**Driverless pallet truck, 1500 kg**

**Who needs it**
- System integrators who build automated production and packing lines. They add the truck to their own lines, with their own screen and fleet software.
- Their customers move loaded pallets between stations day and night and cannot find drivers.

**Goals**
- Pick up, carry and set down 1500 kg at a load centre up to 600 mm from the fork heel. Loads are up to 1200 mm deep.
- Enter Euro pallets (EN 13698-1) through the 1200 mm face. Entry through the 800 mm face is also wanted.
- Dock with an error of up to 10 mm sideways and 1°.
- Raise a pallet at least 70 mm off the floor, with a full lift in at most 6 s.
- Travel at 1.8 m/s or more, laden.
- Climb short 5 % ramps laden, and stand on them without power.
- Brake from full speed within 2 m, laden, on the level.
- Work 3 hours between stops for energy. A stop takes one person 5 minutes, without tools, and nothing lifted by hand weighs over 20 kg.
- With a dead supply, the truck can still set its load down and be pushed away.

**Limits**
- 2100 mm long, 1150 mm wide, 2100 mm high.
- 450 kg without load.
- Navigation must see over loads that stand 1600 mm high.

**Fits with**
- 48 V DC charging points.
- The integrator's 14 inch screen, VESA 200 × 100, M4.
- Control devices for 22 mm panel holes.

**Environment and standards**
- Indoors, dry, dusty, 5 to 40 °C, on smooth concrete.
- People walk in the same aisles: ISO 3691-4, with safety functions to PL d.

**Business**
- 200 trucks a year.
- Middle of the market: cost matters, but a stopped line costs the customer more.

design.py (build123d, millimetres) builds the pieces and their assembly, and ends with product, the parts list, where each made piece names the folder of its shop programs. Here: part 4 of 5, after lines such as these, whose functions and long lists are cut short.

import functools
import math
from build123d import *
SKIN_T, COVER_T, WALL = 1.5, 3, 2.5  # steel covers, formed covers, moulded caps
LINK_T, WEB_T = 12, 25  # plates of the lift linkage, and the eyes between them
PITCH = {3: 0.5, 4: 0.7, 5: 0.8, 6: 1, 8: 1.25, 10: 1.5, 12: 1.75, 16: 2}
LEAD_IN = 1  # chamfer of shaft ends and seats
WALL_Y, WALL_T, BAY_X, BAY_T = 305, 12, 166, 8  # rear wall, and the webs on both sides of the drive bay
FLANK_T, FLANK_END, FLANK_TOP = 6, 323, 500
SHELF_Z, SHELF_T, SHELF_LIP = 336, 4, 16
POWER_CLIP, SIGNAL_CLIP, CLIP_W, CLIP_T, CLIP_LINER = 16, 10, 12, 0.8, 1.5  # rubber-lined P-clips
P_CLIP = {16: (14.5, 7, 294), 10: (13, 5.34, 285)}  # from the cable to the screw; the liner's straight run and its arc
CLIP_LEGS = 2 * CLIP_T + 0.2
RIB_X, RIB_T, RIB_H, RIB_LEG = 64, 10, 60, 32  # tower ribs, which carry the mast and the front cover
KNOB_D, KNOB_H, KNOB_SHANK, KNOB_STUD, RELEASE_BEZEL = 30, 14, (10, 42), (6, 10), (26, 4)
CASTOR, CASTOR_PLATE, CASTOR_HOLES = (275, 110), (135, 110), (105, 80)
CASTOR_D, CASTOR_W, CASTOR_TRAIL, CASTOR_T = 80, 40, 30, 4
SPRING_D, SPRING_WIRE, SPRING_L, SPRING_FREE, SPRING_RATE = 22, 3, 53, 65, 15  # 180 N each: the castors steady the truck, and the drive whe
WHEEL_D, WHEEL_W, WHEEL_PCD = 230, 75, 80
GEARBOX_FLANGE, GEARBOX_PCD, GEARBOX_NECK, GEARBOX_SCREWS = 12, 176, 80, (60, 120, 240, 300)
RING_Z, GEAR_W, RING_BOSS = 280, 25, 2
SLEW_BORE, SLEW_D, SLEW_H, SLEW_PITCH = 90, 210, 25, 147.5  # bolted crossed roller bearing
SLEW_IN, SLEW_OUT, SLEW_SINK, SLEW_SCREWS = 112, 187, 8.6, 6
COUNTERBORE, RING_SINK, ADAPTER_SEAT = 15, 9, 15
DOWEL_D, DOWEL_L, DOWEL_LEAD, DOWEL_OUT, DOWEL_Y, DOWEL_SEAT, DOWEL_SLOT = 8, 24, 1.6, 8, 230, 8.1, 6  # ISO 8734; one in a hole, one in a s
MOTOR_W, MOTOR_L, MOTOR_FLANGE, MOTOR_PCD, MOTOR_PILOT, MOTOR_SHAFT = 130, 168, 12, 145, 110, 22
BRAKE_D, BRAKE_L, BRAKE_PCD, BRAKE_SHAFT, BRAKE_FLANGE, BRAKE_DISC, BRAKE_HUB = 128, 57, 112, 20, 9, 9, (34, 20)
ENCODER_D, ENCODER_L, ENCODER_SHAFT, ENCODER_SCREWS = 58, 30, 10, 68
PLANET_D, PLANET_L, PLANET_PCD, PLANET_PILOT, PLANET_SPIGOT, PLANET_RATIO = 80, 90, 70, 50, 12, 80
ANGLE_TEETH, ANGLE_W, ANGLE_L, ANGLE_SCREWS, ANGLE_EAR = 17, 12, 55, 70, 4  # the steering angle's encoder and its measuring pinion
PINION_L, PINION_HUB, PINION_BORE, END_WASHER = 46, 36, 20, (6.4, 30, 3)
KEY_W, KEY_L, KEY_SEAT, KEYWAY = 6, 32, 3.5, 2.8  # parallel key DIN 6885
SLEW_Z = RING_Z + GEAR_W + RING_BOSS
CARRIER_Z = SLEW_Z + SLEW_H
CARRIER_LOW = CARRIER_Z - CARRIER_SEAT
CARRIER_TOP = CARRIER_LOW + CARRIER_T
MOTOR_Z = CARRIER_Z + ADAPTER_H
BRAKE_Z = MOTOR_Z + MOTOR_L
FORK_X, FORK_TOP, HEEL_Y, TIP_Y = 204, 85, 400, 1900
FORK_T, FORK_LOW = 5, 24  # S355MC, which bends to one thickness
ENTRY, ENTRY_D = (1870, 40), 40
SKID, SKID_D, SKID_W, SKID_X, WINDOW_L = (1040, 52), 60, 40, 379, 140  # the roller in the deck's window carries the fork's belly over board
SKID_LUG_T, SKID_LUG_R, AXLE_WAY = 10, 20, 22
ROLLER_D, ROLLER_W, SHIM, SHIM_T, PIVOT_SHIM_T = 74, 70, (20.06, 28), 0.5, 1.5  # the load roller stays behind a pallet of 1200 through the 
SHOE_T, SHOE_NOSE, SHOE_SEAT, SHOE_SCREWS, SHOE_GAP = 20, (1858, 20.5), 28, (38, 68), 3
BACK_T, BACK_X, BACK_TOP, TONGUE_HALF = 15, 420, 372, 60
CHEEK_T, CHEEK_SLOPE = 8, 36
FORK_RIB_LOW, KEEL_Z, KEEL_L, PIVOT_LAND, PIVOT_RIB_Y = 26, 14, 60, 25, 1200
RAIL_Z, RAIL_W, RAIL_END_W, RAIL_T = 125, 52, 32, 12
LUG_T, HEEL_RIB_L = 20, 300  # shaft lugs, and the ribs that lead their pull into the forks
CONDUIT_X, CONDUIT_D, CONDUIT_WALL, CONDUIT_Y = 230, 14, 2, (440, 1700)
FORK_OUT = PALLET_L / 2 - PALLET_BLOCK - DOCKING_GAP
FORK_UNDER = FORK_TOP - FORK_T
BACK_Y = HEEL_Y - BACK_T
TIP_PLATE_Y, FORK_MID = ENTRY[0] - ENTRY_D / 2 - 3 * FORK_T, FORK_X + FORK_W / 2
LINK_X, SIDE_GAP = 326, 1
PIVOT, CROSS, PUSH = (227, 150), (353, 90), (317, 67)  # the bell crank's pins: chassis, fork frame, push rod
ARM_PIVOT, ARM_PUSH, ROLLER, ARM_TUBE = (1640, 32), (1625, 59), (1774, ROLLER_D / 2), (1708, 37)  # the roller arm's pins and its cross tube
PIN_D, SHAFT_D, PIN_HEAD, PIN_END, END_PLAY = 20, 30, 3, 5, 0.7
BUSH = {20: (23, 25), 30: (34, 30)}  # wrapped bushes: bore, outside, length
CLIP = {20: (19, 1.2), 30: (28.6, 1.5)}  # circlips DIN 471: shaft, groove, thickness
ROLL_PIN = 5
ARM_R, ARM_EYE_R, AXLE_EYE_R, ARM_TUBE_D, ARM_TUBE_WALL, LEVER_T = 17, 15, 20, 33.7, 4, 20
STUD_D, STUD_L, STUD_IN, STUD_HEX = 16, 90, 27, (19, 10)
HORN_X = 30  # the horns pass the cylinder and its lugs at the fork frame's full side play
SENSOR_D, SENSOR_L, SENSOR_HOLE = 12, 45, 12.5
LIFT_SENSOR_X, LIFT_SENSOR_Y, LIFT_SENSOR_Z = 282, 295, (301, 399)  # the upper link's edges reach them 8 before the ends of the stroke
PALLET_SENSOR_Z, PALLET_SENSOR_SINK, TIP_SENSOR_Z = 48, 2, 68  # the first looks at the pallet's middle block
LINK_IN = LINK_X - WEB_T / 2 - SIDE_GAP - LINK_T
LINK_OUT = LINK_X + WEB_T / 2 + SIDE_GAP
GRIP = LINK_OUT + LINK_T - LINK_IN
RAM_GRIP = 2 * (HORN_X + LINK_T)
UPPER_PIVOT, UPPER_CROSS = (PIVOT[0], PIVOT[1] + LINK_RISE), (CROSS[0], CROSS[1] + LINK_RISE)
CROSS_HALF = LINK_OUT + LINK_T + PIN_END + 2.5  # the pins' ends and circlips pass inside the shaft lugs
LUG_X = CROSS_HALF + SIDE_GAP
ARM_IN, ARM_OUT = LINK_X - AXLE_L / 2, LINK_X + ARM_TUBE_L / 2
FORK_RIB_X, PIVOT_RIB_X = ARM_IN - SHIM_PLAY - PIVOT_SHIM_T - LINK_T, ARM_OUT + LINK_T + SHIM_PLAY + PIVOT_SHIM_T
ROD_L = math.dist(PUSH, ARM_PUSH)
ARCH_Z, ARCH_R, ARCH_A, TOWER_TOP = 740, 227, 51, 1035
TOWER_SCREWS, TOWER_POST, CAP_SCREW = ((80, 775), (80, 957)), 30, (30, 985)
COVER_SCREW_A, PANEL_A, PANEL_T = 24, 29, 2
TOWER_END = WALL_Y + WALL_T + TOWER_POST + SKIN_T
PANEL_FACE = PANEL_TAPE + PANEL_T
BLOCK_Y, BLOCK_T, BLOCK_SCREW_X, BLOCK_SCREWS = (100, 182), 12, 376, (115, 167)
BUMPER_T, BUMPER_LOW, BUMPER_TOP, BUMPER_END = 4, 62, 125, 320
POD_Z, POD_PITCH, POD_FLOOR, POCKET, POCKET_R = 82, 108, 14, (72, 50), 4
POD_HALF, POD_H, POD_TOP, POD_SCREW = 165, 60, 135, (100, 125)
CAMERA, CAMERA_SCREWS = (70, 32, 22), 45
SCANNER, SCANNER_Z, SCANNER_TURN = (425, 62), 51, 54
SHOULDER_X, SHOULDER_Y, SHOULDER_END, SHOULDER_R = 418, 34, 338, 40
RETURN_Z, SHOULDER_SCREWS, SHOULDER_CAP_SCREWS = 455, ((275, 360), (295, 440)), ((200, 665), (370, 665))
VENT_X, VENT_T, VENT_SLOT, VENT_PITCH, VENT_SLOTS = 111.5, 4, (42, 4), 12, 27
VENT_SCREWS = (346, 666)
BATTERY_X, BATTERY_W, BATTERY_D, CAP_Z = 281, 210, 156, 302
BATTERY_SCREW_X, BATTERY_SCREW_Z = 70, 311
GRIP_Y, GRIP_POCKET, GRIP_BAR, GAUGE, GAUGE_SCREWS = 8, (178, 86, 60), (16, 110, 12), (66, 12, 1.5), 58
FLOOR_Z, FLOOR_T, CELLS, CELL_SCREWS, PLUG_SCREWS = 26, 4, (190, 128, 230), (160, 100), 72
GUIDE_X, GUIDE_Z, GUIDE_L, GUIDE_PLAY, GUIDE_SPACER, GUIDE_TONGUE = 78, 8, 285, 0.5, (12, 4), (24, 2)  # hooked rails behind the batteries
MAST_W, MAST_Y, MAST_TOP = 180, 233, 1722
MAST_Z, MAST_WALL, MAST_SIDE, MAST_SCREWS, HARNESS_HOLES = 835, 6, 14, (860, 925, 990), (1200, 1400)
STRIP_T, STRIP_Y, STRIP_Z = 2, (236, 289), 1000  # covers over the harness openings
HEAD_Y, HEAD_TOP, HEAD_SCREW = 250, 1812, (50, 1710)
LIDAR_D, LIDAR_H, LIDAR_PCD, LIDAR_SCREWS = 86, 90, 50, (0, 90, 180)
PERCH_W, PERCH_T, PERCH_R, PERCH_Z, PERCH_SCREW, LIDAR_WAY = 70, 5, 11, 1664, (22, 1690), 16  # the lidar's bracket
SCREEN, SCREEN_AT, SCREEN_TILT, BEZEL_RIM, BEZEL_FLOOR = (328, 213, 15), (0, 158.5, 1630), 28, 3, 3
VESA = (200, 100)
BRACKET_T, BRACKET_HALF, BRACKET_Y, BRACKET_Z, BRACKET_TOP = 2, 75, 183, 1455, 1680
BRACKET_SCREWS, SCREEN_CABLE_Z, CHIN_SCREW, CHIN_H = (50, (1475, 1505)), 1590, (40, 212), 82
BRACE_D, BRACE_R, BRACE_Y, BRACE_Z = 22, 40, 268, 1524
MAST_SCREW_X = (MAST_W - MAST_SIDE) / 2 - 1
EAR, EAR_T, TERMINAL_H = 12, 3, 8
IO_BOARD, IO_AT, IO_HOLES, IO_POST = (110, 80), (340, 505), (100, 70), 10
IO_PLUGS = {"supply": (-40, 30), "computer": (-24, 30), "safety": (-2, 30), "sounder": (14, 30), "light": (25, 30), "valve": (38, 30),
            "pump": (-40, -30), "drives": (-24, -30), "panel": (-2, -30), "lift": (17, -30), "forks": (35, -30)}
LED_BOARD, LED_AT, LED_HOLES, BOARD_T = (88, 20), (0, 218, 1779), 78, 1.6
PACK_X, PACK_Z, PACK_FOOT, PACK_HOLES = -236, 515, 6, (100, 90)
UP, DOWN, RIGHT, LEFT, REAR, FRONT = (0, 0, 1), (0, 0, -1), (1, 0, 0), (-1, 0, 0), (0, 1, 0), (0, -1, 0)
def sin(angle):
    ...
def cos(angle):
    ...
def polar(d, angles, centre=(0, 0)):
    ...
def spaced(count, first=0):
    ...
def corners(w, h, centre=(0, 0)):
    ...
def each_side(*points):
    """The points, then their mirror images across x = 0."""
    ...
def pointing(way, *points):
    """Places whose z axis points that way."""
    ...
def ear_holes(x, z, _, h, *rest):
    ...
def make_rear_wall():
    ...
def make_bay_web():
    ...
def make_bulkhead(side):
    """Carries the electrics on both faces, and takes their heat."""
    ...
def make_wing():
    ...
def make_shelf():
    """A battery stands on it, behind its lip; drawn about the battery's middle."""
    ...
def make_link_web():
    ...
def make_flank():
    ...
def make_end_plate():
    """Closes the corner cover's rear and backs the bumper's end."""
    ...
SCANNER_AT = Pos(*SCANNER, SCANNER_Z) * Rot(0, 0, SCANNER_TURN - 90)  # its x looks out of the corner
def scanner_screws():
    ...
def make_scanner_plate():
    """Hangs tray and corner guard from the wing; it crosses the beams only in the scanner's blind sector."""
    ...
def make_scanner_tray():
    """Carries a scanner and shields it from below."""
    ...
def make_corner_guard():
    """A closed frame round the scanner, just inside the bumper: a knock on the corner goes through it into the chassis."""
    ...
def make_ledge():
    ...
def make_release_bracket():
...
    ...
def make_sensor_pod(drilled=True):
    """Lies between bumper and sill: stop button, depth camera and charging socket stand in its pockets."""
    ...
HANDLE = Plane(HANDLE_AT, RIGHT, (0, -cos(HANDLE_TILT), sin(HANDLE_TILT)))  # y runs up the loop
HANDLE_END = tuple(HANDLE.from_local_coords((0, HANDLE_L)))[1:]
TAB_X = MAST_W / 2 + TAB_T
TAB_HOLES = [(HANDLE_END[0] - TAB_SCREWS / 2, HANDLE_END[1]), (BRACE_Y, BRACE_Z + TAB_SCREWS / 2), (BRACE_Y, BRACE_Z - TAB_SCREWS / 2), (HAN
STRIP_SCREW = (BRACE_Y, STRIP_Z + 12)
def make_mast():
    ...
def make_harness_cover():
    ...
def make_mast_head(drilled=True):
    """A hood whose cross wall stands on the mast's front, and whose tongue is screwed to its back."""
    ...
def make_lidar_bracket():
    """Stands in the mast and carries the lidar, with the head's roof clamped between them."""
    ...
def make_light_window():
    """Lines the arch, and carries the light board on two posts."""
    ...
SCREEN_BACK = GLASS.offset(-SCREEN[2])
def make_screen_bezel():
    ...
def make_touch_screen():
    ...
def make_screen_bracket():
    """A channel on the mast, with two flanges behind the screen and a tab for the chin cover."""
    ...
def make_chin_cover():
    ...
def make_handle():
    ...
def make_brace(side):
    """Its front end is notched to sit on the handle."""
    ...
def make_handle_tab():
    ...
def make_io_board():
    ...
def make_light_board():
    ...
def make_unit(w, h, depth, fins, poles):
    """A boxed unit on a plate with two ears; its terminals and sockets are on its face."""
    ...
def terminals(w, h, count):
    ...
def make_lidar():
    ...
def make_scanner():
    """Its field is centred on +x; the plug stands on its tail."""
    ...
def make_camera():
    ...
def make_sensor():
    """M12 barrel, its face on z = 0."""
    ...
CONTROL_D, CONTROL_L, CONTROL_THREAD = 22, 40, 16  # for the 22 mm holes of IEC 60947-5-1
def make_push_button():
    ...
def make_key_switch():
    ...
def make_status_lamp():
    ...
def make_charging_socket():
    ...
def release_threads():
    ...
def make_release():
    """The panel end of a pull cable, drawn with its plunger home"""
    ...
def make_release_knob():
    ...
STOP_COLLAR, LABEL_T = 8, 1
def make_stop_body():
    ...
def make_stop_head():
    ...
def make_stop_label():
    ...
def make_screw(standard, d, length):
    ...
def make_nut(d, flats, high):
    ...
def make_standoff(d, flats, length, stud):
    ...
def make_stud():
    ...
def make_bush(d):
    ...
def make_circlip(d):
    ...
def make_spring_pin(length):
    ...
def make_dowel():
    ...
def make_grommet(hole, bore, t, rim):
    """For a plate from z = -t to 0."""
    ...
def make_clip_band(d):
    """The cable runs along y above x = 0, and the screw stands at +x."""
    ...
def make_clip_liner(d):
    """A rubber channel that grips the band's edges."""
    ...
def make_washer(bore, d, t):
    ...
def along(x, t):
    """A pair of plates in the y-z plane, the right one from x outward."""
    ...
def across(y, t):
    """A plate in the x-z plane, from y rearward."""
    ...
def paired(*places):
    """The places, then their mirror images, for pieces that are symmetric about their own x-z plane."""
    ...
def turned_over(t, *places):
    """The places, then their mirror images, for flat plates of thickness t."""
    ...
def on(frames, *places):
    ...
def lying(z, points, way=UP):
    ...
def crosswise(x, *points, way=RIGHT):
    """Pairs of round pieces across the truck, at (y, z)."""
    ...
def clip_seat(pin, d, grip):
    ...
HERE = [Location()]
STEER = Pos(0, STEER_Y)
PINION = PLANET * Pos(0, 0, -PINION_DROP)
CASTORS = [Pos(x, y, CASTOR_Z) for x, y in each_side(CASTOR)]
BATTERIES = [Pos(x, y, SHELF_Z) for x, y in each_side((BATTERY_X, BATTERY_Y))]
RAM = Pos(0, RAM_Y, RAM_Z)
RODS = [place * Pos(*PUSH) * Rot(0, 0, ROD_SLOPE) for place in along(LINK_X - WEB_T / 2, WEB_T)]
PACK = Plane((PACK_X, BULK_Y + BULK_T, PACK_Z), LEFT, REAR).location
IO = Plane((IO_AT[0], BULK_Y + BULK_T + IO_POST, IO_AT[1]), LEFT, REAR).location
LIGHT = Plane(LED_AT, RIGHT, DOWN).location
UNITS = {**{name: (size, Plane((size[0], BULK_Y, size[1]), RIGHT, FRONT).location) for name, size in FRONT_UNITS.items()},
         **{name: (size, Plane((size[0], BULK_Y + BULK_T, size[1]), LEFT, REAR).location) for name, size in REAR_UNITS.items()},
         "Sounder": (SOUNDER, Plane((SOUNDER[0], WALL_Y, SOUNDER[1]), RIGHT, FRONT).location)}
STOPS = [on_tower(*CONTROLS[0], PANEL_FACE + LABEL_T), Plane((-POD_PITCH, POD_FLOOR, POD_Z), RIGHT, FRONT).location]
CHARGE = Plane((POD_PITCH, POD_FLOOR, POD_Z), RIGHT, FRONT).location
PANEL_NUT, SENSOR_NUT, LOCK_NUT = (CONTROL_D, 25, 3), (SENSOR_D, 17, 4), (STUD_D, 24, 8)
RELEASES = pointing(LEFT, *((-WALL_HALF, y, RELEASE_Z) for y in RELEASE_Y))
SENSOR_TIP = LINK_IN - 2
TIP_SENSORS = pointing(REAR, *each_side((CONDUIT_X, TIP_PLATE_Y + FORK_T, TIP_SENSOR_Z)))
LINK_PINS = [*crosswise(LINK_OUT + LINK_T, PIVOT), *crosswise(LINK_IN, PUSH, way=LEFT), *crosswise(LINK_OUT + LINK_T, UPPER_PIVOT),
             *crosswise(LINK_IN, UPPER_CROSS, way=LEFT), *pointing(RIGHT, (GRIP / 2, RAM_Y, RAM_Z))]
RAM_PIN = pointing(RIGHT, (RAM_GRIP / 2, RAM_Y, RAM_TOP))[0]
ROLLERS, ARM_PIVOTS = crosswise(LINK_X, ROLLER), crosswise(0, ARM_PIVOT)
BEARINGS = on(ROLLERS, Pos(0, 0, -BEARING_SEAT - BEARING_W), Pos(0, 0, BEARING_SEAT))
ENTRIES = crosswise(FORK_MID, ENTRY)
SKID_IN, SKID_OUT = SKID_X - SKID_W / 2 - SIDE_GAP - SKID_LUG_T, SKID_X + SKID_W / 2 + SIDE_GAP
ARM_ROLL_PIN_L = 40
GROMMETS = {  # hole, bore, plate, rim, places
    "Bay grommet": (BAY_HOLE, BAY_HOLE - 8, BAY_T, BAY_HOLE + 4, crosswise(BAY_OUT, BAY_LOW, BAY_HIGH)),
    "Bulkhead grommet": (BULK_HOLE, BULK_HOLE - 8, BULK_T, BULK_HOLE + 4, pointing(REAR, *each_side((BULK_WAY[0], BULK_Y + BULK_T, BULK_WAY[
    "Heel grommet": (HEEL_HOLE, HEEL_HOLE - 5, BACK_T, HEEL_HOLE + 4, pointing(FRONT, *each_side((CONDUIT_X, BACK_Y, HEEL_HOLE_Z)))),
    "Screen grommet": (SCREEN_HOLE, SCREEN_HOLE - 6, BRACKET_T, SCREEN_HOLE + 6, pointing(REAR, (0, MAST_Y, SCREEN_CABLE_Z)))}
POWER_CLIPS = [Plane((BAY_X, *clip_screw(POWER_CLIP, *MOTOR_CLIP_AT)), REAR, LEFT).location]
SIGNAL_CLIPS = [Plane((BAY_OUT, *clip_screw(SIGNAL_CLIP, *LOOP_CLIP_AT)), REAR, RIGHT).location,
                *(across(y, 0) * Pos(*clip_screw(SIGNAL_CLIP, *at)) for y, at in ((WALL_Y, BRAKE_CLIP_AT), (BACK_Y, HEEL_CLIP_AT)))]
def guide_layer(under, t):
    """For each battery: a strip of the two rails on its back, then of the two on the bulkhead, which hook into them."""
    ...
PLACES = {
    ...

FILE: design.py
    "Entry shoe": along(LINK_X - SHOE_T / 2, SHOE_T), "Tip plate": turned_over(FORK_T, across(TIP_PLATE_Y, FORK_T)), "Conduit": paired(*pointing(REAR, (CONDUIT_X, CONDUIT_Y[0], FORK_UNDER - CONDUIT_D / 2))),
    "Cheek": along(BACK_X, CHEEK_T), "Hood": [Pos(*p) for p in each_side((BACK_X - HOOD_HALF, 0))], "Rail": [Pos(0, 0, RAIL_Z)],
    "Skid lug": [along(x, SKID_LUG_T)[side] for side in (0, 1) for x in (SKID_IN, SKID_OUT)], "Skid roller": crosswise(SKID_X, SKID),
    "Skid axle": paired(Plane((SKID_IN - LEAD_IN, *SKID), UP, RIGHT).location),
    "Skid spring pin": pointing(REAR, *each_side((SKID_IN + SKID_LUG_T / 2, SKID[0] + ARM_ROLL_PIN_L / 2, SKID[1]))), "Entry spindle": ENTRIES, "Entry roller": ENTRIES,
    "Horn": along(HORN_X, LINK_T), "Shaft lug": along(LUG_X, LUG_T), "Heel rib": along(LUG_X + (LUG_T - LINK_T) / 2, LINK_T), "Link lug": along(LINK_X - WEB_T / 2, WEB_T), "Lug bush": crosswise(LINK_X - WEB_T / 2, UPPER_CROSS),
    # lift linkage
    "Cross tube": pointing(RIGHT, (-CROSS_HALF, *CROSS)), "Cross shaft": [Plane((-SHAFT_L / 2, *CROSS), REAR, RIGHT).location], "Tube bush": crosswise(CROSS_HALF, CROSS, way=LEFT),
    "Crank plate": turned_over(LINK_T, along(LINK_IN, LINK_T)[0], along(LINK_OUT, LINK_T)[0]), "Upper link": turned_over(LINK_T, along(LINK_IN, LINK_T)[0], along(LINK_OUT, LINK_T)[0]),
    "Link bridge": [Pos(x, *UPPER_PIVOT) * Rot(LINK_SLOPE, 0, 0) * Pos(0, math.dist(PIVOT, CROSS) / 2 + 4) for x in (LINK_X, -LINK_X)],
    "Link pin": LINK_PINS, "Link clip": [clip_seat(pin, PIN_D, GRIP) for pin in LINK_PINS], "Ram pin": [RAM_PIN], "Ram clip": [clip_seat(RAM_PIN, PIN_D, RAM_GRIP)],
    "Push rod": RODS, "Hook bush": RODS, "Rod eye": on(RODS, Pos(ROD_L, 0)), "Eye bush": on(RODS, Pos(ROD_L, 0)),
    "Rod stud": on(RODS, *pointing(RIGHT, (EYE_FROM + STUD_IN, 0, WEB_T / 2))),
    "Rod nut": on(RODS, *pointing(RIGHT, (BAR_TO, 0, WEB_T / 2))), "Rod left nut": on(RODS, *pointing(LEFT, (EYE_FROM, 0, WEB_T / 2))),
    "Inner arm": along(ARM_IN, LINK_T), "Outer arm": along(ARM_OUT, LINK_T), "Arm tube": crosswise(ARM_IN + LINK_T, ARM_TUBE),
    "Arm lever": [along(x, LEVER_T)[side] for side in (0, 1) for x in (ARM_IN + LINK_T, ARM_OUT - LEVER_T)],
    "Arm bush": on(ARM_PIVOTS, Pos(0, 0, ARM_IN), Pos(0, 0, ARM_OUT + LINK_T - BUSH[PIN_D][1])),
    "Arm pin": paired(Plane((ARM_IN, *ARM_PUSH), (0, sin(LOCK_SLOPE), -cos(LOCK_SLOPE)), RIGHT).location),
    "Arm spring pin": pointing((0, -cos(LOCK_SLOPE), -sin(LOCK_SLOPE)), *each_side((ARM_IN + LINK_T / 2, *LOCK_AT))),
    "Pivot shim": on(ARM_PIVOTS, Pos(0, 0, FORK_RIB_X + LINK_T), Pos(0, 0, PIVOT_RIB_X - PIVOT_SHIM_T)),
    "Pivot pin": paired(Plane((FORK_RIB_X - PIN_END, *ARM_PIVOT), UP, RIGHT).location), "Roller axle": paired(Plane((ARM_IN, *ROLLER), REAR, RIGHT).location),
    "Load roller": ROLLERS, "Roller bearing inner": BEARINGS, "Roller bearing outer": BEARINGS, "Roller sleeve": on(ROLLERS, Pos(0, 0, -BEARING_SEAT)),
    "Roller shim": on(ROLLERS, Pos(0, 0, -BEARING_SEAT - BEARING_W - SHIM_T), Pos(0, 0, BEARING_SEAT + BEARING_W)),
    "Shaft clip": [clip_seat(end, SHAFT_D, 0) for end in crosswise(LUG_X + LUG_T, CROSS, way=LEFT)],
    "Axle spring pin": lying(ROLLER[1] + ARM_ROLL_PIN_L / 2, each_side((ARM_IN + LINK_T / 2, ROLLER[0]))),
    "Cylinder barrel": [RAM], "Cylinder rod": [RAM], "Power pack": [PACK],
    # covers
    "Front cover": HERE, "Control panel": HERE, "Corner cover right": HERE, "Corner cover left": HERE, "Cover block": turned_over(BLOCK_T, Pos(0, 0, SHELF_Z - SHELF_T - BLOCK_T)),
    "Tower side right": HERE, "Tower side left": HERE, "Tower cap": HERE, "Tower standoff": pointing(REAR, *each_side(*((x, WALL_Y + WALL_T, z) for x, z in TOWER_SCREWS))),
    "Shoulder side right": HERE, "Shoulder side left": HERE, "Shoulder cap right": HERE, "Shoulder cap left": HERE,
    "Vent strip": paired(Plane((VENT_X, SHOULDER_Y + VENT_T, SHELF_Z + VENT_L / 2), RIGHT, FRONT).location),
    "Bumper": HERE, "Sensor pod": HERE,
    # batteries
    "Battery shell": on(BATTERIES, Location(), Rot(0, 0, 180)), "Battery floor": on(BATTERIES, Pos(0, 0, FLOOR_Z)), "Battery cap": BATTERIES, "Grip bar": on(BATTERIES, Pos(0, GRIP_Y, GRIP_Z)),
    "Cell module": on(BATTERIES, Pos(0, 0, FLOOR_Z + FLOOR_T)), "Management board": on(BATTERIES, Pos(0, 0, FLOOR_Z + FLOOR_T + CELLS[2])),
    "Guide spacer": guide_layer(0, GUIDE_SPACER[1]), "Guide tongue": guide_layer(GUIDE_SPACER[1], GUIDE_TONGUE[1]),
    "Battery gauge": on(BATTERIES, BATTERY_SLOPE.location), "Gauge nut": on(on(BATTERIES, BATTERY_SLOPE.location), *lying(-WALL, each_side((GAUGE_SCREWS / 2, 0)), DOWN)),
    "Battery plug": on(BATTERIES, Plane((0, 0, FLOOR_Z), RIGHT, DOWN).location), "Battery socket": BATTERIES,
    # mast
    "Mast": HERE, "Harness cover": along(MAST_W / 2 - STRIP_T, STRIP_T), "Mast head": HERE, "Lidar bracket": HERE, "Light window": HERE, "Light board": [LIGHT], "Lidar": [Pos(0, HEAD_Y, HEAD_TOP)],
    "Screen bracket": HERE, "Chin cover": HERE, "Screen bezel": [SCREEN_BACK.location], "Touch screen": [SCREEN_BACK.offset(BEZEL_FLOOR).location],
    "Handle": [HANDLE.location], "Brace right": HERE, "Brace left": HERE,
    "Handle tab": paired(Plane((MAST_W / 2, *HANDLE_END), REAR, RIGHT).location, Plane((MAST_W / 2, BRACE_Y, BRACE_Z), UP, RIGHT).location),
    # electrics
    **{name: [place] for name, (size, place) in UNITS.items()},
    **{name: grommet[4] for name, grommet in GROMMETS.items()},
    **{f"{kind} clip {part}": on(screws, Pos(P_CLIP[d][0] + 0.1, 0) * Rot(0, 0, 180)) for kind, d, screws in (("Power", POWER_CLIP, POWER_CLIPS), ("Signal", SIGNAL_CLIP, SIGNAL_CLIPS)) for part in ("band", "liner")},
    "IO board": [IO], "Board standoff": on([IO], *lying(-IO_POST, corners(*IO_HOLES))),
    "Safety scanner": paired(SCANNER_AT), "Depth camera": [Plane((0, CAMERA[2], POD_Z), RIGHT, FRONT).location], "Charging socket": [CHARGE],
    "Stop button": STOPS, "Stop head": on(STOPS, Pos(0, 0, STOP_COLLAR)), "Stop label": [on_tower(*CONTROLS[0], PANEL_FACE)],
    **{name: [on_tower(*control, PANEL_FACE)] for name, control in zip(("Status lamp", "Key switch", "Reset button", "Start button"), CONTROLS[1:])},
    "Panel nut": [on_tower(*control, -COVER_T - PANEL_NUT[2] - 0.4 * (control[0] < ARCH_A)) for control in CONTROLS],
    "Pod nut": on([STOPS[1], CHARGE], Pos(0, 0, -COVER_T - PANEL_NUT[2])),
    "Brake release": RELEASES[:1], "Lowering release": RELEASES[1:], "Release nut": on(RELEASES, Pos(0, 0, -BAY_T - PANEL_NUT[2])), "Release knob": on(RELEASES, *release_threads()),
    "Lift sensor": pointing(RIGHT, *((SENSOR_TIP, LIFT_SENSOR_Y, z) for z in LIFT_SENSOR_Z)),
    "Lift sensor nut": [*pointing(LEFT, *((LIFT_SENSOR_X, LIFT_SENSOR_Y, z) for z in LIFT_SENSOR_Z)), *pointing(RIGHT, *((LIFT_SENSOR_X + FLANK_T, LIFT_SENSOR_Y, z) for z in LIFT_SENSOR_Z))],
    "Fork sensor": [*on(TIP_SENSORS, Pos(0, 0, SENSOR_NUT[2])), *pointing(REAR, (0, HEEL_Y - PALLET_SENSOR_SINK, PALLET_SENSOR_Z))],
    "Fork sensor nut": [*TIP_SENSORS, *pointing(FRONT, *each_side((CONDUIT_X, TIP_PLATE_Y, TIP_SENSOR_Z)), (0, BACK_Y, PALLET_SENSOR_Z))],
}

SCREWS = {  # standard, thread, length, places; those of castors, forks and drive unit go in with thread locker
    "Castor screw": ("ISO4762", 8, 20, on(CASTORS, *lying(-CASTOR_T, corners(*CASTOR_HOLES), DOWN))),
    "Ledge screw": ("ISO4762", 12, 35, on([STEER], *lying(CARRIER_TOP, LEDGE_HOLES))),
    "Angle screw": ("ISO4762", 4, 12, on([STEER], *lying(CARRIER_TOP + ANGLE_EAR, ANGLE_HOLES))),
    "Pivot screw": ("ISO4762", 5, PIVOT_LAND, pointing(REAR, *each_side((FORK_RIB_X + LINK_T / 2, ARM_PIVOT[0] + PIVOT_LAND, ARM_PIVOT[1])))),
    "Shoe screw": ("ISO7380", 6, 20, pointing(REAR, *each_side(*((LINK_X, TIP_PLATE_Y + FORK_T, z) for z in SHOE_SCREWS)))),
    "Entry screw": ("ISO10642", 6, 16, crosswise(FORK_OUT, ENTRY) + crosswise(FORK_X, ENTRY, way=LEFT)),
    "Carrier screw": ("ISO4762", 8, 30, on([STEER], *lying(SLEW_Z + SLEW_SINK, CARRIER_SCREWS, DOWN))),
    "Ring gear screw": ("ISO4762", 8, 30, on([STEER], *lying(RING_Z + RING_SINK, RING_SCREWS, DOWN))),
    "Adapter screw": ("ISO4762", 8, 30, on([STEER], *lying(CARRIER_Z + ADAPTER_SEAT, ADAPTER_SCREWS))),
    "Gearbox screw": ("ISO4762", 10, 30, on([STEER], *lying(RING_Z - GEARBOX_FLANGE, polar(GEARBOX_PCD, GEARBOX_SCREWS), DOWN))),
    "Wheel screw": ("ISO4762", 10, 30, on([STEER * AXLE.location], *lying(0, polar(WHEEL_PCD, spaced(5)), DOWN))),
    "Motor screw": ("ISO4762", 8, 25, on([STEER], *lying(MOTOR_Z + MOTOR_FLANGE, MOTOR_SCREWS))),
    "Brake screw": ("ISO4762", 6, 70, on([STEER], *lying(BRAKE_Z + BRAKE_L, BRAKE_SCREWS))),
    "Encoder screw": ("ISO4762", 3, 8, on([STEER], *lying(BRAKE_Z + BRAKE_L + 2, each_side((ENCODER_SCREWS / 2, 0))))),
    "Steering gearbox screw": ("ISO4762", 6, 25, on([STEER], *lying(CARRIER_LOW, PLANET_SCREWS, DOWN))),
    "Pinion screw": ("ISO4762", 6, 16, on([PINION], *pointing(DOWN, (0, 0, -END_WASHER[2])))),
    "Power pack screw": ("ISO4762", 6, 16, on([PACK], *lying(PACK_FOOT, corners(*PACK_HOLES)))),
    "Unit screw": ("ISO4762", 5, 10, [place * Pos(*hole, EAR_T) for size, place in UNITS.values() for hole in ear_holes(0, 0, *size[2:])]),
    "Cable clip screw": ("ISO4762", 5, 8, on(POWER_CLIPS + SIGNAL_CLIPS, Pos(0, 0, CLIP_LEGS))),
    "Board screw": ("ISO4762", 3, 6, on([IO], *lying(BOARD_T, corners(*IO_HOLES)))),
    "Scanner screw": ("ISO7380", 5, 12, lying(SCANNER_Z - FLANK_T, each_side(*scanner_screws()), DOWN)),
    "Socket screw": ("ISO4762", 4, 8, on(BATTERIES, *lying(4, each_side((PLUG_SCREWS / 2, 0))))),
    "Plug screw": ("ISO4762", 4, 8, on(BATTERIES, *lying(FLOOR_Z - 4, each_side((PLUG_SCREWS / 2, 0)), DOWN))),
    "Cell screw": ("ISO4762", 5, 10, on(BATTERIES, *lying(FLOOR_Z, corners(*CELL_SCREWS), DOWN))),
    "Management screw": ("ISO4762", 5, 10, on(PLACES["Management board"], *lying(EAR_T, each_side((CELL_SCREWS[0] / 2, 0))))),
    "Battery screw": ("TAPPING", 3.5, 9.5, on(PLACES["Battery shell"], *pointing(FRONT, *each_side((BATTERY_SCREW_X, 0.1 - BATTERY_D / 2, BATTERY_SCREW_Z))))),
    "Gauge screw": ("ISO7380", 3, 8, on(PLACES["Battery gauge"], *lying(GAUGE[2], each_side((GAUGE_SCREWS / 2, 0))))),
    "Grip screw": ("ISO7380", 4, 8, on(BATTERIES, *lying(GRIP_Z - WALL, GRIP_SCREWS, DOWN))),
    "Sill screw": ("ISO10642", 6, 20, pointing(FRONT, *((x, COVER_T, z) for x, z in SILL_HOLES))),
    "Pod screw": ("ISO10642", 4, 10, pointing(FRONT, *each_side((POD_SCREW[0], 0, POD_SCREW[1])))),
    "Camera screw": ("ISO4762", 3, 8, pointing(REAR, *each_side((CAMERA_SCREWS / 2, CAMERA[2] + COVER_T, POD_Z)))),
    "Bumper screw": ("ISO7380", 6, 16, pointing(FRONT, *((x, -BUMPER_T, z) for x, _, z in BUMPER_HOLES))),
    "Front cover screw": ("ISO7380", 5, 12, [on_tower(COVER_SCREW_A, 0, x, 0) for x in (RIB_X, -RIB_X)]),
    "Corner cover screw": ("TAPPING", 4.2, 16, lying(SHELF_Z, each_side(*((BLOCK_SCREW_X, y) for y in BLOCK_SCREWS)))),
    "Tower side screw": ("ISO7380", 5, 8, pointing(REAR, *each_side(*((x, TOWER_END, z) for x, z in TOWER_SCREWS)))),
    "Tower cap screw": ("ISO7380", 4, 12, pointing(REAR, *each_side((CAP_SCREW[0], WALL_Y + WALL_T + WALL, CAP_SCREW[1])))),
    "Shoulder screw": ("ISO7380", 5, 8, crosswise(SHOULDER_X, *SHOULDER_SCREWS)),
    "Shoulder cap screw": ("TAPPING", 4.2, 9.5, pointing(REAR, *each_side(*((x, SHOULDER_CAP_END - 0.1, z) for x, z in SHOULDER_CAP_SCREWS)))),
    "Vent screw": ("ISO7380", 4, 10, pointing(FRONT, *each_side(*((BAY_X + BAY_T / 2, SHOULDER_Y, z) for z in VENT_SCREWS)))),
    "Mast screw": ("ISO4762", 6, 25, pointing(REAR, *each_side(*((MAST_SCREW_X, WALL_Y + WALL_T, z) for z in MAST_SCREWS)))),

    "Harness cover screw": ("ISO7380", 5, 12, crosswise(MAST_W / 2, STRIP_SCREW)),
    "Handle screw": ("ISO7380", 5, 16, crosswise(TAB_X, *TAB_HOLES)),
    "Head screw": ("ISO7380", 4, 8, pointing(REAR, *each_side((HEAD_SCREW[0], WALL_Y + COVER_T - 0.1, HEAD_SCREW[1])))),
    "Lidar bracket screw": ("ISO7380", 5, 12, pointing(REAR, *each_side((PERCH_SCREW[0], WALL_Y, PERCH_SCREW[1])))),
    "Lidar screw": ("ISO4762", 4, 16, lying(HEAD_TOP - COVER_T - PERCH_T, polar(LIDAR_PCD, LIDAR_SCREWS, (0, HEAD_Y)), DOWN)),
    "Light screw": ("TAPPING", 2.9, 9.5, on([LIGHT], *lying(0, each_side((LED_HOLES / 2, 0)), DOWN))),
    "Bracket screw": ("ISO7380", 5, 8, pointing(FRONT, *each_side(*((BRACKET_SCREWS[0], MAST_Y - BRACKET_T, z) for z in BRACKET_SCREWS[1])))),
    "Screen screw": ("ISO7380", 4, 12, on([SCREEN_BACK.location], *lying(-BRACKET_T, corners(*VESA), DOWN))),
    "Chin screw": ("TAPPING", 4.2, 9.5, lying(BRACKET_Z - BRACKET_T, each_side(CHIN_SCREW), DOWN)),
}
PLACES.update({name: screw[3] for name, screw in SCREWS.items()})


def copies(name, piece=None):
    """Every copy of a piece in its place; screws are made from their table."""
    return [place * (piece or make_screw(*SCREWS[name][:3])) for place in PLACES[name]]


# ---------------------------------------------------------------- aids for the product's lists

def every(*names):
    return [f"{name}-{k + 1}" for name in names for k in range(len(PLACES[name]))]


def half(side, *names):
    """The copies on the right (side 1) or on the left (side 2)."""
    return [copy for name in names for copy in every(name)[(side - 1) * len(PLACES[name]) // 2:side * len(PLACES[name]) // 2]]


def nth(name, *numbers):
    return [f"{name}-{k}" for k in numbers]


def guides(side, moving, *names):
    """The rails' strips on one battery, or on the bulkhead behind it."""
    return [copy for name in names for copy in (half(side, name)[:2] if moving else half(side, name)[2:])]


def joined(how, name, *others):
    """Each copy of name to the copy of each other piece that stands on its side."""
    return [[copy, (mates := every(other))[k * len(mates) // len(PLACES[name])], how] for other in others for k, copy in enumerate(every(name))]


def put(pieces, way=None, travel=0, **words):
    pieces = every(pieces) if isinstance(pieces, str) else pieces
    return {"put": pieces, **({"from": [round(v, 4) for v in way], "travel": travel} if way else {}), **words}


def inserted(names, travel, back=False):
    """Round pieces that come in along their own axis, those of one direction in one step."""
    ways = {}
    for copy in every(names) if isinstance(names, str) else names:
        name, k = copy.rsplit("-", 1)
        way = Plane(PLACES[name][int(k) - 1]).z_dir * (-1 if back else 1)
        ways.setdefault(tuple(round(v, 4) + 0 for v in way), []).append(copy)
    return [put(pieces, way, travel) for way, pieces in ways.items()]


def screwed(name, side=None):
    return inserted(half(side, name) if side else name, SCREWS[name][2] + 2)


def sideways(name, travel):
    return [put(half(1, name), RIGHT, travel), put(half(2, name), LEFT, travel)]


def group(name, *steps):
    return {"group": name, "steps": list(steps)}


def made(name, material, finish):
    return {name: {"folder": name.lower().replace(" ", "_"), "material": material, "finish": finish}}


def bought(what, material, finish, grams, threads=(), **words):
    return {"bought": what, "material": material, "finish": finish, "grams": grams, **({"threads": list(threads)} if threads else {}), **words}


def threads(d, depth, places, male=False, pitch=None):
    return [{"male": male, "d": d, "pitch": pitch or PITCH[d], "from": list(p.position), "to": list((p * Pos(0, 0, -depth)).position)} for p in places]


def hinge(name, on_body, moves, at, axis=RIGHT, **words):
    return {"name": name, "type": "hinge", "on": on_body, "moves": moves, "at": list(at), "axis": list(axis), **words}


def cable(d, finish, *legs, bend=3.5):
    """Each leg is a body and the corners of the cable's way on it, bent at so many diameters; between two legs it hangs free."""
    through = []
    for body, *points in legs:
        spots = [Vector(p) for p in points]
        ways = [(b - a).normalized() for a, b in zip(spots, spots[1:])]
        marks = [(spots[0], ways[0])]
        for at, come, go in zip(spots[1:], ways, ways[1:]):
            reach = bend * d * math.tan(math.radians(come.get_angle(go)) / 2)
            marks += [(at - come * reach, come), (at + go * reach, go)]
        through += [[body, [round(v, 1) for v in at], [round(v, 3) for v in way]] for at, way in (*marks, (spots[-1], ways[-1]))]
    return {"d": d, "finish": finish, "through": through}


def lead(place, straight):
    """Where a cable leaves a place along its z axis, and its first corner."""
    return [place.position, (place * Pos(0, 0, straight)).position]


def terminal(name, k, straight=40):
    (_, _, w, h, depth, _, poles), place = UNITS[name]
    return lead(place * Pos(*terminals(w, h, poles)[k], depth + TERMINAL_H), straight)


def plug(name, straight=56):
    return lead(IO * Pos(*IO_PLUGS[name], BOARD_T), straight)


def tail(place, length, straight=24):
    return lead(place * Pos(0, 0, -length) * Rot(180, 0, 0), straight)


def fixed(d, finish, start, way, end):
    """A cable on the chassis from one lead to another."""
    return cable(d, finish, ("chassis", *start, *way, *end[::-1]))


if __name__ == "__main__":
    assembly = Compound(children=[
        *copies("Rear wall", make_rear_wall()),  # Rear wall
        *copies("Bay web", make_bay_web()),  # Bay web
        *copies("Bulkhead right", make_bulkhead(1)),  # Bulkhead right
        *copies("Bulkhead left", make_bulkhead(-1)),  # Bulkhead left
        *copies("Wing", make_wing()),  # Wing
        *copies("Shelf", make_shelf()),  # Shelf
        *copies("Link web", make_link_web()),  # Link web
        *copies("Flank", make_flank()),  # Flank
        *copies("End plate", make_end_plate()),  # End plate
        *copies("Scanner plate", make_scanner_plate()),  # Scanner plate
        *copies("Scanner tray", make_scanner_tray()),  # Scanner tray
        *copies("Corner guard", make_corner_guard()),  # Corner guard
        *copies("Ledge", make_ledge()),  # Ledge
        *copies("Ledge dowel", make_dowel()),  # Ledge dowel
        *copies("Release bracket", make_release_bracket()),  # Release bracket
        *copies("Cross tie", make_cross_tie()),  # Cross tie
        *copies("Cylinder lug", make_cylinder_lug()),  # Cylinder lug
        *copies("Tower rib", make_tower_rib()),  # Tower rib
        *copies("Sensor bracket", make_sensor_bracket()),  # Sensor bracket
        *copies("Sill", make_sill()),  # Sill
        *copies("Sill rib", make_sill_rib()),  # Sill rib
        *copies("Gutter", make_gutter()),  # Gutter
        *copies("Web bush", make_bush(PIN_D)),  # Web bush
        *copies("Castor shim", make_castor_shim()),  # Castor shim
        *copies("Castor plate", make_castor_plate()),  # Castor plate
        *copies("Castor fork", make_castor_fork()),  # Castor fork
        *copies("Castor slide", make_castor_slide()),  # Castor slide
        *copies("Spring", make_spring()),  # Spring
        *copies("Castor wheel", make_castor_wheel()),  # Castor wheel
        *copies("Drive carrier", make_drive_carrier()),  # Drive carrier
        *copies("Steering stop", make_steering_stop()),  # Steering stop
        *copies("Steering bearing outer ring", make_slew_outer_ring()),  # Steering bearing outer ring
        *copies("Steering bearing inner ring", make_slew_inner_ring()),  # Steering bearing inner ring
        *copies("Ring gear", make_ring_gear()),  # Ring gear
        *copies("Motor adapter", make_motor_adapter()),  # Motor adapter
        *copies("Pinion", make_pinion()),  # Pinion
        *copies("Pinion washer", make_washer(*END_WASHER)),  # Pinion washer
        *copies("Steering gearbox", make_steering_gearbox()),  # Steering gearbox
        *copies("Steering output", make_steering_output()),  # Steering output
        *copies("Steering motor", make_steering_motor()),  # Steering motor
        *copies("Steering rotor", make_steering_rotor()),  # Steering rotor
        *copies("Angle encoder", make_angle_encoder()),  # Angle encoder
        *copies("Angle pinion", make_angle_pinion()),  # Angle pinion
        *copies("Gearbox housing", make_gearbox_housing()),  # Gearbox housing
        *copies("Gearbox input", make_gearbox_input()),  # Gearbox input
        *copies("Gearbox layshaft", make_gearbox_layshaft()),  # Gearbox layshaft
        *copies("Gearbox hub", make_gearbox_hub()),  # Gearbox hub
        *copies("Wheel rim", make_wheel_rim()),  # Wheel rim
        *copies("Wheel tyre", make_wheel_tyre()),  # Wheel tyre
        *copies("Traction motor", make_traction_motor()),  # Traction motor
        *copies("Traction rotor", make_traction_rotor()),  # Traction rotor
        *copies("Brake", make_brake_body()),  # Brake
        *copies("Brake disc", make_brake_disc()),  # Brake disc
        *copies("Encoder", make_encoder()),  # Encoder
        *copies("Encoder disc", make_encoder_disc()),  # Encoder disc
        *copies("Motor key", make_key(KEY_L)),  # Motor key
        *copies("Brake key", make_key(BRAKE_KEY_L)),  # Brake key
        *copies("Pinion key", make_key(KEY_L)),  # Pinion key
        *copies("Back plate", make_back_plate()),  # Back plate
        *copies("Fork right", make_fork(1)),  # Fork right
        *copies("Fork left", make_fork(-1)),  # Fork left
        *copies("Fork rib", make_fork_rib()),  # Fork rib
        *copies("Pivot rib", make_pivot_rib()),  # Pivot rib
        *copies("Tip plate", make_tip_plate()),  # Tip plate
        *copies("Entry shoe", make_entry_shoe()),  # Entry shoe
        *copies("Conduit", make_conduit()),  # Conduit
        *copies("Cheek", make_cheek()),  # Cheek
        *copies("Hood", make_hood()),  # Hood
        *copies("Rail", make_rail()),  # Rail
        *copies("Horn", make_horn()),  # Horn
        *copies("Shaft lug", make_shaft_lug()),  # Shaft lug
        *copies("Heel rib", make_heel_rib()),  # Heel rib
        *copies("Link lug", make_link_lug()),  # Link lug
        *copies("Lug bush", make_bush(PIN_D)),  # Lug bush
        *copies("Skid lug", make_skid_lug()),  # Skid lug
        *copies("Skid roller", make_skid_roller()),  # Skid roller
        *copies("Skid axle", make_skid_axle()),  # Skid axle
        *copies("Skid spring pin", make_spring_pin(ARM_ROLL_PIN_L)),  # Skid spring pin
        *copies("Entry spindle", make_entry_spindle()),  # Entry spindle
        *copies("Entry roller", make_entry_roller()),  # Entry roller
        *copies("Cross tube", make_cross_tube()),  # Cross tube
        *copies("Cross shaft", make_cross_shaft()),  # Cross shaft
        *copies("Tube bush", make_bush(SHAFT_D)),  # Tube bush
        *copies("Crank plate", make_crank_plate()),  # Crank plate
        *copies("Upper link", make_upper_link()),  # Upper link
        *copies("Link bridge", make_link_bridge()),  # Link bridge
        *copies("Link pin", make_link_pin()),  # Link pin
        *copies("Link clip", make_circlip(PIN_D)),  # Link clip
        *copies("Ram pin", make_ram_pin()),  # Ram pin
        *copies("Ram clip", make_circlip(PIN_D)),  # Ram clip
        *copies("Push rod", make_push_rod()),  # Push rod
        *copies("Rod eye", make_rod_eye()),  # Rod eye
        *copies("Hook bush", make_bush(PIN_D)),  # Hook bush
        *copies("Eye bush", make_bush(PIN_D)),  # Eye bush
        *copies("Rod stud", make_stud()),  # Rod stud
        *copies("Rod nut", make_nut(*LOCK_NUT)),  # Rod nut
        *copies("Rod left nut", make_nut(*LOCK_NUT)),  # Rod left nut
        *copies("Arm tube", make_arm_tube()),  # Arm tube
        *copies("Arm lever", make_arm_lever()),  # Arm lever
        *copies("Inner arm", make_inner_arm()),  # Inner arm
        *copies("Outer arm", make_outer_arm()),  # Outer arm
        *copies("Arm bush", make_bush(PIN_D)),  # Arm bush
        *copies("Arm pin", make_roller_axle()),  # Arm pin
        *copies("Arm spring pin", make_spring_pin(2 * ARM_EYE_R)),  # Arm spring pin
        *copies("Pivot pin", make_pivot_pin()),  # Pivot pin
        *copies("Pivot shim", make_washer(*SHIM, PIVOT_SHIM_T)),  # Pivot shim
        *copies("Roller axle", make_roller_axle()),  # Roller axle
        *copies("Load roller", make_load_roller()),  # Load roller
        *copies("Roller bearing inner", make_bearing_inner()),  # Roller bearing inner
        *copies("Roller bearing outer", make_bearing_outer()),  # Roller bearing outer
        *copies("Roller sleeve", make_roller_sleeve()),  # Roller sleeve
        *copies("Roller shim", make_washer(*SHIM, SHIM_T)),  # Roller shim
        *copies("Shaft clip", make_circlip(SHAFT_D)),  # Shaft clip
        *copies("Axle spring pin", make_spring_pin(ARM_ROLL_PIN_L)),  # Axle spring pin
        *copies("Cylinder barrel", make_cylinder_barrel()),  # Cylinder barrel
        *copies("Cylinder rod", make_cylinder_rod()),  # Cylinder rod
        *copies("Power pack", make_power_pack()),  # Power pack
        *copies("Front cover", make_front_cover()),  # Front cover
        *copies("Control panel", make_control_panel()),  # Control panel
        *copies("Corner cover right", make_corner_cover(1)),  # Corner cover right
        *copies("Corner cover left", make_corner_cover(-1)),  # Corner cover left
        *copies("Cover block", make_cover_block()),  # Cover block
        *copies("Tower side right", make_tower_side(1)),  # Tower side right
        *copies("Tower side left", make_tower_side(-1)),  # Tower side left
        *copies("Tower cap", make_tower_cap()),  # Tower cap
        *copies("Tower standoff", make_standoff(5, 8, TOWER_POST, 8)),  # Tower standoff
        *copies("Shoulder side right", make_shoulder_side(1)),  # Shoulder side right
        *copies("Shoulder side left", make_shoulder_side(-1)),  # Shoulder side left
        *copies("Shoulder cap right", make_shoulder_cap(1)),  # Shoulder cap right
        *copies("Shoulder cap left", make_shoulder_cap(-1)),  # Shoulder cap left
        *copies("Vent strip", make_vent_strip()),  # Vent strip
        *copies("Bumper", make_bumper()),  # Bumper
        *copies("Sensor pod", make_sensor_pod()),  # Sensor pod
        *copies("Battery shell", make_battery_shell()),  # Battery shell
        *copies("Battery floor", make_battery_floor()),  # Battery floor
        *copies("Battery cap", make_battery_cap()),  # Battery cap
        *copies("Grip bar", make_grip_bar()),  # Grip bar
        *copies("Cell module", make_cell_module()),  # Cell module
        *copies("Management board", make_management_board()),  # Management board
        *copies("Guide spacer", make_guide_spacer()),  # Guide spacer
        *copies("Guide tongue", make_guide_tongue()),  # Guide tongue
        *copies("Battery gauge", make_battery_gauge()),  # Battery gauge
        *copies("Gauge nut", make_nut(3, 5.5, 2.4)),  # Gauge nut
        *copies("Battery socket", make_battery_connector(False)),  # Battery socket
        *copies("Battery plug", make_battery_connector(True)),  # Battery plug
        *copies("Mast", make_mast()),  # Mast
        *copies("Harness cover", make_harness_cover()),  # Harness cover
        *copies("Mast head", make_mast_head()),  # Mast head
        *copies("Lidar bracket", make_lidar_bracket()),  # Lidar bracket
        *copies("Light window", make_light_window()),  # Light window
        *copies("Light board", make_light_board()),  # Light board
        *copies("Lidar", make_lidar()),  # Lidar
        *copies("Screen bracket", make_screen_bracket()),  # Screen bracket
        *copies("Chin cover", make_chin_cover()),  # Chin cover
        *copies("Screen bezel", make_screen_bezel()),  # Screen bezel
        *copies("Touch screen", make_touch_screen()),  # Touch screen
        *copies("Handle", make_handle()),  # Handle
        *copies("Brace right", make_brace(1)),  # Brace right
        *copies("Brace left", make_brace(-1)),  # Brace left
        *copies("Handle tab", make_handle_tab()),  # Handle tab
        *copies("Traction drive", make_unit(*UNITS["Traction drive"][0][2:])),  # Traction drive
        *copies("Steering drive", make_unit(*UNITS["Steering drive"][0][2:])),  # Steering drive
        *copies("Converter", make_unit(*UNITS["Converter"][0][2:])),  # Converter
        *copies("Main contactor", make_unit(*UNITS["Main contactor"][0][2:])),  # Main contactor
        *copies("Pump contactor", make_unit(*UNITS["Pump contactor"][0][2:])),  # Pump contactor
        *copies("Fuse holder", make_unit(*UNITS["Fuse holder"][0][2:])),  # Fuse holder
        *copies("Branch fuses", make_unit(*UNITS["Branch fuses"][0][2:])),  # Branch fuses
        *copies("Charge contactor", make_unit(*UNITS["Charge contactor"][0][2:])),  # Charge contactor
        *copies("Computer", make_unit(*UNITS["Computer"][0][2:])),  # Computer
        *copies("Safety controller", make_unit(*UNITS["Safety controller"][0][2:])),  # Safety controller
        *copies("Wireless client", make_unit(*UNITS["Wireless client"][0][2:])),  # Wireless client
        *copies("Network switch", make_unit(*UNITS["Network switch"][0][2:])),  # Network switch
        *copies("Sounder", make_unit(*UNITS["Sounder"][0][2:])),  # Sounder
        *copies("Bay grommet", make_grommet(*GROMMETS["Bay grommet"][:4])),  # Bay grommet
        *copies("Bulkhead grommet", make_grommet(*GROMMETS["Bulkhead grommet"][:4])),  # Bulkhead grommet
        *copies("Heel grommet", make_grommet(*GROMMETS["Heel grommet"][:4])),  # Heel grommet
        *copies("Screen grommet", make_grommet(*GROMMETS["Screen grommet"][:4])),  # Screen grommet
        *copies("Power clip band", make_clip_band(POWER_CLIP)),  # Power clip band
        *copies("Power clip liner", make_clip_liner(POWER_CLIP)),  # Power clip liner
        *copies("Signal clip band", make_clip_band(SIGNAL_CLIP)),  # Signal clip band
        *copies("Signal clip liner", make_clip_liner(SIGNAL_CLIP)),  # Signal clip liner
        *copies("IO board", make_io_board()),  # IO board
        *copies("Board standoff", make_standoff(3, 5.5, IO_POST, 6)),  # Board standoff
        *copies("Safety scanner", make_scanner()),  # Safety scanner
        *copies("Depth camera", make_camera()),  # Depth camera
        *copies("Charging socket", make_charging_socket()),  # Charging socket
        *copies("Stop button", make_stop_body()),  # Stop button
        *copies("Stop head", make_stop_head()),  # Stop head
        *copies("Stop label", make_stop_label()),  # Stop label
        *copies("Status lamp", make_status_lamp()),  # Status lamp
        *copies("Key switch", make_key_switch()),  # Key switch
        *copies("Reset button", make_push_button()),  # Reset button
        *copies("Start button", make_push_button()),  # Start button
        *copies("Panel nut", make_nut(*PANEL_NUT)),  # Panel nut
        *copies("Pod nut", make_nut(*PANEL_NUT)),  # Pod nut
        *copies("Brake release", make_release()),  # Brake release
        *copies("Lowering release", make_release()),  # Lowering release
        *copies("Release nut", make_nut(*PANEL_NUT)),  # Release nut
        *copies("Release knob", make_release_knob()),  # Release knob
        *copies("Lift sensor", make_sensor()),  # Lift sensor
        *copies("Lift sensor nut", make_nut(*SENSOR_NUT)),  # Lift sensor nut
        *copies("Fork sensor", make_sensor()),  # Fork sensor
        *copies("Fork sensor nut", make_nut(*SENSOR_NUT)),  # Fork sensor nut
        *copies("Castor screw"),  # Castor screw
        *copies("Ledge screw"),  # Ledge screw
        *copies("Angle screw"),  # Angle screw
        *copies("Pivot screw"),  # Pivot screw
        *copies("Shoe screw"),  # Shoe screw
        *copies("Entry screw"),  # Entry screw
        *copies("Carrier screw"),  # Carrier screw
        *copies("Ring gear screw"),  # Ring gear screw
        *copies("Adapter screw"),  # Adapter screw
        *copies("Gearbox screw"),  # Gearbox screw
        *copies("Wheel screw"),  # Wheel screw
        *copies("Motor screw"),  # Motor screw
        *copies("Brake screw"),  # Brake screw
        *copies("Encoder screw"),  # Encoder screw
        *copies("Steering gearbox screw"),  # Steering gearbox screw
        *copies("Pinion screw"),  # Pinion screw
        *copies("Power pack screw"),  # Power pack screw
        *copies("Unit screw"),  # Unit screw
        *copies("Cable clip screw"),  # Cable clip screw
        *copies("Board screw"),  # Board screw
        *copies("Scanner screw"),  # Scanner screw
        *copies("Plug screw"),  # Plug screw
        *copies("Socket screw"),  # Socket screw
        *copies("Cell screw"),  # Cell screw
        *copies("Management screw"),  # Management screw
        *copies("Battery screw"),  # Battery screw
        *copies("Gauge screw"),  # Gauge screw
        *copies("Grip screw"),  # Grip screw
        *copies("Sill screw"),  # Sill screw
        *copies("Pod screw"),  # Pod screw
        *copies("Camera screw"),  # Camera screw
        *copies("Bumper screw"),  # Bumper screw
        *copies("Front cover screw"),  # Front cover screw
        *copies("Corner cover screw"),  # Corner cover screw
        *copies("Tower side screw"),  # Tower side screw
        *copies("Tower cap screw"),  # Tower cap screw
        *copies("Shoulder screw"),  # Shoulder screw
        *copies("Shoulder cap screw"),  # Shoulder cap screw
        *copies("Vent screw"),  # Vent screw
        *copies("Mast screw"),  # Mast screw
        *copies("Harness cover screw"),  # Harness cover screw
        *copies("Handle screw"),  # Handle screw
        *copies("Head screw"),  # Head screw
        *copies("Lidar bracket screw"),  # Lidar bracket screw
        *copies("Lidar screw"),  # Lidar screw
        *copies("Light screw"),  # Light screw
        *copies("Bracket screw"),  # Bracket screw
        *copies("Screen screw"),  # Screen screw
        *copies("Chin screw"),  # Chin screw
    ])

    SIDES = ((1, "right", 1), (2, "left", -1))  # copy number, name, sign of x
    S355, S235, PIN_STEEL, SHEET = "structural steel S355", "mild steel S235", "alloy steel 42CrMo4", "steel DC01"
    BLACK, DARK, SILVER = "#161616 paint", "#333333 paint", "#d4d5d6 paint"
    GEARBOX = "helical bevel wheel gearbox 16.7:1, 400 N m, 1400 kg on the wheel, with taper rollers and lip seal"
    TRACTION = "servo motor 48 V 2.5 kW 7.96 N m 3000 rpm, 130 flange"
    STEERING = "servo motor 48 V 0.4 kW 1.27 N m with absolute encoder and two-stage planetary gearbox 80:1"
    SLEWING = "bolted crossed roller bearing 90 x 210 x 25, static 76.8 kN"
    BRAKE = "spring-applied brake 20 N m with hand release for a pull cable, 24 V 30 W, bore 20, 128 x 57"
    ANGLE_UNIT = "multi-turn absolute safety encoder 58 mm, 24 V, with measuring pinion of 17 teeth, module 2.5"
    ENTRY_UNIT = "steel conveyor roller 40 x 202, spindle 17 tapped M6, 300 kg"
    ENCODER = "hollow-shaft safety encoder 58 mm, 24 V, bore 10"
    WHEEL = "drive wheel 230 x 75, hard cast polyurethane on cast iron, 1400 kg"
    CASTOR_UNIT = f"sprung support castor, polyurethane wheel {CASTOR_D} x {CASTOR_W}, 300 kg, on two compression springs {SPRING_WIRE} x {SPRING_D} x {SPRING_FREE} free, {SPRING_RATE} N/mm"
    CYLINDER = "single-acting hydraulic cylinder 40/25 x 120, eye ends for 20 mm pins, 180 bar, with hose-burst valve"
    STOP = "emergency stop button 22 mm, latching, two break contacts 24 V 6 A"
    CONTROL = threads(CONTROL_D, CONTROL_THREAD, HERE, True, 1)
    RELEASE = CONTROL + threads(KNOB_STUD[0], KNOB_STUD[1] + 2, release_threads())
    SENSOR = threads(SENSOR_D, SENSOR_L, HERE, True, 1)

    def nut(size, pitch):
        return bought(f"thin panel nut M{size[0]}x{pitch}, hexagon {size[1]}, {size[2]} thick", "brass", "nickel", 3, threads(size[0], size[2], [Pos(0, 0, size[2])], pitch=pitch))

    def bush(d):
        """Runs dry, and bears 140 MPa while it swings."""
        return bought(f"wrapped composite bush {d} x {BUSH[d][0]} x {BUSH[d][1]}", "mild steel strip with sintered bronze and PTFE lining", "tin-plated steel", {20: 19, 30: 45}[d])

    def circlip(d):
        return bought(f"shaft circlip DIN 471 {d} x {CLIP[d][1]}", "spring steel", "blackened spring steel", 1.3, flexible=True)

    def spring_pin(length):
        return bought(f"slotted spring pin ISO 8752 {ROLL_PIN} x {length}, heavy duty", "spring steel", "oiled spring steel", round(0.09 * length, 1))

    def key(length):
        return bought(f"parallel key DIN6885 A {KEY_W} x {KEY_W} x {length}", "steel C45", "steel", round(0.27 * length, 1))

    def p_clip(kind, d, band, liner):
        what = f"P-clip {d} mm, band {CLIP_W} wide, rubber-lined steel, M5"
        return {f"{kind} clip band": bought(what, "zinc steel", "zinc steel", band), f"{kind} clip liner": bought(what, "rubber", "black rubber", liner, flexible=True)}

    def standoff(d, length, stud, grams):
        return bought(f"male-female hexagon standoff M{d} x {length} + {stud}", "brass", "brass", grams, threads(d, stud, HERE, True) + threads(d, stud + 1, [Pos(0, 0, length)]))

    pieces = {}
    for material, finish, names in (
            (S355, BLACK, ("Rear wall", "Bay web", "Bulkhead right", "Bulkhead left", "Wing", "Link web", "Flank", "End plate", "Scanner plate", "Scanner tray", "Corner guard", "Ledge", "Cross tie",
                           "Cylinder lug", "Tower rib", "Sensor bracket", "Release bracket", "Lidar bracket", "Sill", "Sill rib", "Drive carrier", "Steering stop", "Crank plate", "Cross tube", "Upper link", "Link bridge",
                           "Push rod", "Rod eye", "Arm tube", "Arm lever", "Inner arm", "Outer arm")),
            (S355, DARK, ("Back plate", "Fork right", "Fork left", "Fork rib", "Pivot rib", "Heel rib", "Cheek", "Rail", "Horn", "Shaft lug", "Link lug", "Skid lug")),
            (S235, DARK, ("Tip plate", "Conduit", "Hood")),
            (S235, BLACK, ("Shelf", "Gutter", "Guide spacer", "Guide tongue")),
            (S355, "#262626 paint", ("Bumper",)),
            (S235, SILVER, ("Handle", "Brace right", "Brace left", "Handle tab")),
            (PIN_STEEL, "blackened steel", ("Ring gear", "Pinion", "Link pin", "Ram pin", "Cross shaft", "Pivot pin")),
            ("hardened shaft steel", "blackened steel", ("Roller axle", "Skid axle")),
            (SHEET, BLACK, ("Tower side right", "Tower side left", "Shoulder side right", "Shoulder side left")),
            (SHEET, DARK, ("Battery shell", "Battery floor", "Screen bracket")),
            (SHEET, SILVER, ("Chin cover",)),
            (SHEET, "zinc steel", ("Castor shim",)),
            ("acetal (POM)", "#161616 plastic", ("Entry shoe",)),
            ("aluminium 6061-T6", "aluminium", ("Motor adapter", "Screen bezel")),
            ("aluminium 6063-T6", SILVER, ("Mast",)),
            ("aluminium 5052-H32", DARK, ("Harness cover",)),
            ("ABS", SILVER, ("Front cover", "Corner cover right", "Corner cover left", "Tower cap", "Mast head")),
            ("ABS", "grey plastic", ("Cover block",)),
            ("PC", "#060606 plastic", ("Control panel",)),
            ("ABS", "#333333 plastic", ("Shoulder cap right", "Shoulder cap left", "Vent strip", "Battery cap")),
            ("ABS", "#161616 plastic", ("Sensor pod",)),
            ("aluminium 6061-T6", DARK, ("Grip bar",)),
            ("resin", "#6fd8e8 plastic", ("Light window",)),
            ("FR4", "green", ("IO board", "Light board"))):
        for name in names:
            pieces.update(made(name, material, finish))
    pieces.update({"Arm pin": pieces["Roller axle"]})
    pieces.update({name: {"bought": f"{standard} {'M' * (standard != 'TAPPING')}{d}x{length}", "finish": "blackened steel"} for name, (standard, d, length, _) in SCREWS.items()})
    pieces.update({
        "Castor plate": bought(CASTOR_UNIT, "zinc steel", "zinc steel", 480), "Castor fork": bought(CASTOR_UNIT, "zinc steel", "zinc steel", 560),
        "Castor slide": bought(CASTOR_UNIT, "zinc steel", "zinc steel", 140), "Spring": bought(CASTOR_UNIT, "spring steel", "zinc steel", 33),
        "Castor wheel": bought(CASTOR_UNIT, "polyurethane on aluminium", "#2a2a2a plastic", 300),
        "Steering bearing outer ring": bought(SLEWING, "bearing steel", "ground steel", 3041),
        "Steering bearing inner ring": bought(SLEWING, "bearing steel", "ground steel", 1859, threads(8, SLEW_H, pointing(DOWN, *RING_SCREWS, *ADAPTER_SCREWS))),
        "Steering gearbox": bought(STEERING, "steel", "blackened steel", 1700, threads(6, 12, pointing(DOWN, *polar(PLANET_PCD, spaced(4, 45))))),
        "Steering output": bought(STEERING, "steel", "ground steel", 850, threads(6, 16, pointing(DOWN, (0, 0, 2 - PINION_DROP)))),
        "Steering motor": bought(STEERING, "aluminium", "black paint", 1150), "Steering rotor": bought(STEERING, "steel", "steel", 420),
        "Angle encoder": bought(ANGLE_UNIT, "aluminium", "aluminium", 330), "Angle pinion": bought(ANGLE_UNIT, "steel", "steel", 210),
        "Gearbox housing": bought(GEARBOX, "ductile iron", "grey paint", 11800), "Gearbox input": bought(GEARBOX, "steel", "ground steel", 550),
        "Gearbox layshaft": bought(GEARBOX, "steel", "ground steel", 1550),
        "Gearbox hub": bought(GEARBOX, "steel", "ground steel", 2700, threads(10, 20, on([AXLE.location], *lying(32, polar(WHEEL_PCD, spaced(5)))))),
        "Wheel rim": bought(WHEEL, "cast iron", "grey paint", 5300), "Wheel tyre": bought(WHEEL, "polyurethane", "#2a2a2a plastic", 1200),
        "Traction motor": bought(TRACTION, "aluminium, steel and copper", "black paint", 8200, threads(6, 15, lying(MOTOR_L, BRAKE_SCREWS))),

        "Traction rotor": bought(TRACTION, "steel", "steel", 3900),
        "Brake": bought(BRAKE, "steel", "zinc steel", 3200, threads(3, 8, lying(BRAKE_L, each_side((ENCODER_SCREWS / 2, 0))))),
        "Brake disc": bought(BRAKE, "steel hub, aluminium disc with linings", "dark grey", 255),
        "Encoder": bought(ENCODER, "aluminium", "aluminium", 200), "Encoder disc": bought(ENCODER, "steel", "steel", 45),
        "Motor key": key(KEY_L), "Pinion key": key(KEY_L), "Brake key": key(BRAKE_KEY_L),
        "Pinion washer": bought("shaft end washer M6 x 30 x 3", "steel", "zinc steel", 16),
        "Tube bush": bush(SHAFT_D), **{name: bush(PIN_D) for name in ("Web bush", "Lug bush", "Hook bush", "Eye bush", "Arm bush")},
        "Link clip": circlip(PIN_D), "Ram clip": circlip(PIN_D), "Shaft clip": circlip(SHAFT_D),
        "Skid spring pin": spring_pin(ARM_ROLL_PIN_L), "Axle spring pin": spring_pin(ARM_ROLL_PIN_L), "Arm spring pin": spring_pin(2 * ARM_EYE_R),
        "Ledge dowel": bought(f"hardened dowel pin {DOWEL_D} m6 x {DOWEL_L}, steel, ISO 8734", "hardened steel, 60 HRC", "ground steel", 9.5),
        "Rod stud": bought(f"adjusting stud M{STUD_D} x {STUD_L}, right-hand and left-hand thread, hexagon {STUD_HEX[0]}, class 10.9", "alloy steel", "blackened steel", 135,
                           threads(STUD_D, (STUD_L - STUD_HEX[1]) / 2, HERE + pointing(DOWN, (0, 0, -STUD_L)), True)),
        "Rod nut": {"bought": f"ISO4035 M{STUD_D}"}, "Rod left nut": bought(f"thin nut M{STUD_D}, left-hand thread", "steel", "zinc steel", 18, threads(STUD_D, LOCK_NUT[2], [Pos(0, 0, LOCK_NUT[2])])),
        "Load roller": bought("load roller 74 x 70, polyurethane on steel, for two 6204 bearings, 700 kg", "polyurethane on steel", "#e6cf1a plastic", 720),
        "Roller sleeve": bought("spacer sleeve 20.4 x 26 x 43", "steel", "zinc steel", 69),
        "Skid roller": bought("entry roller 60 x 40, plain bore 20, 240 kg", "PA6", "#e6cf1a plastic", 114),
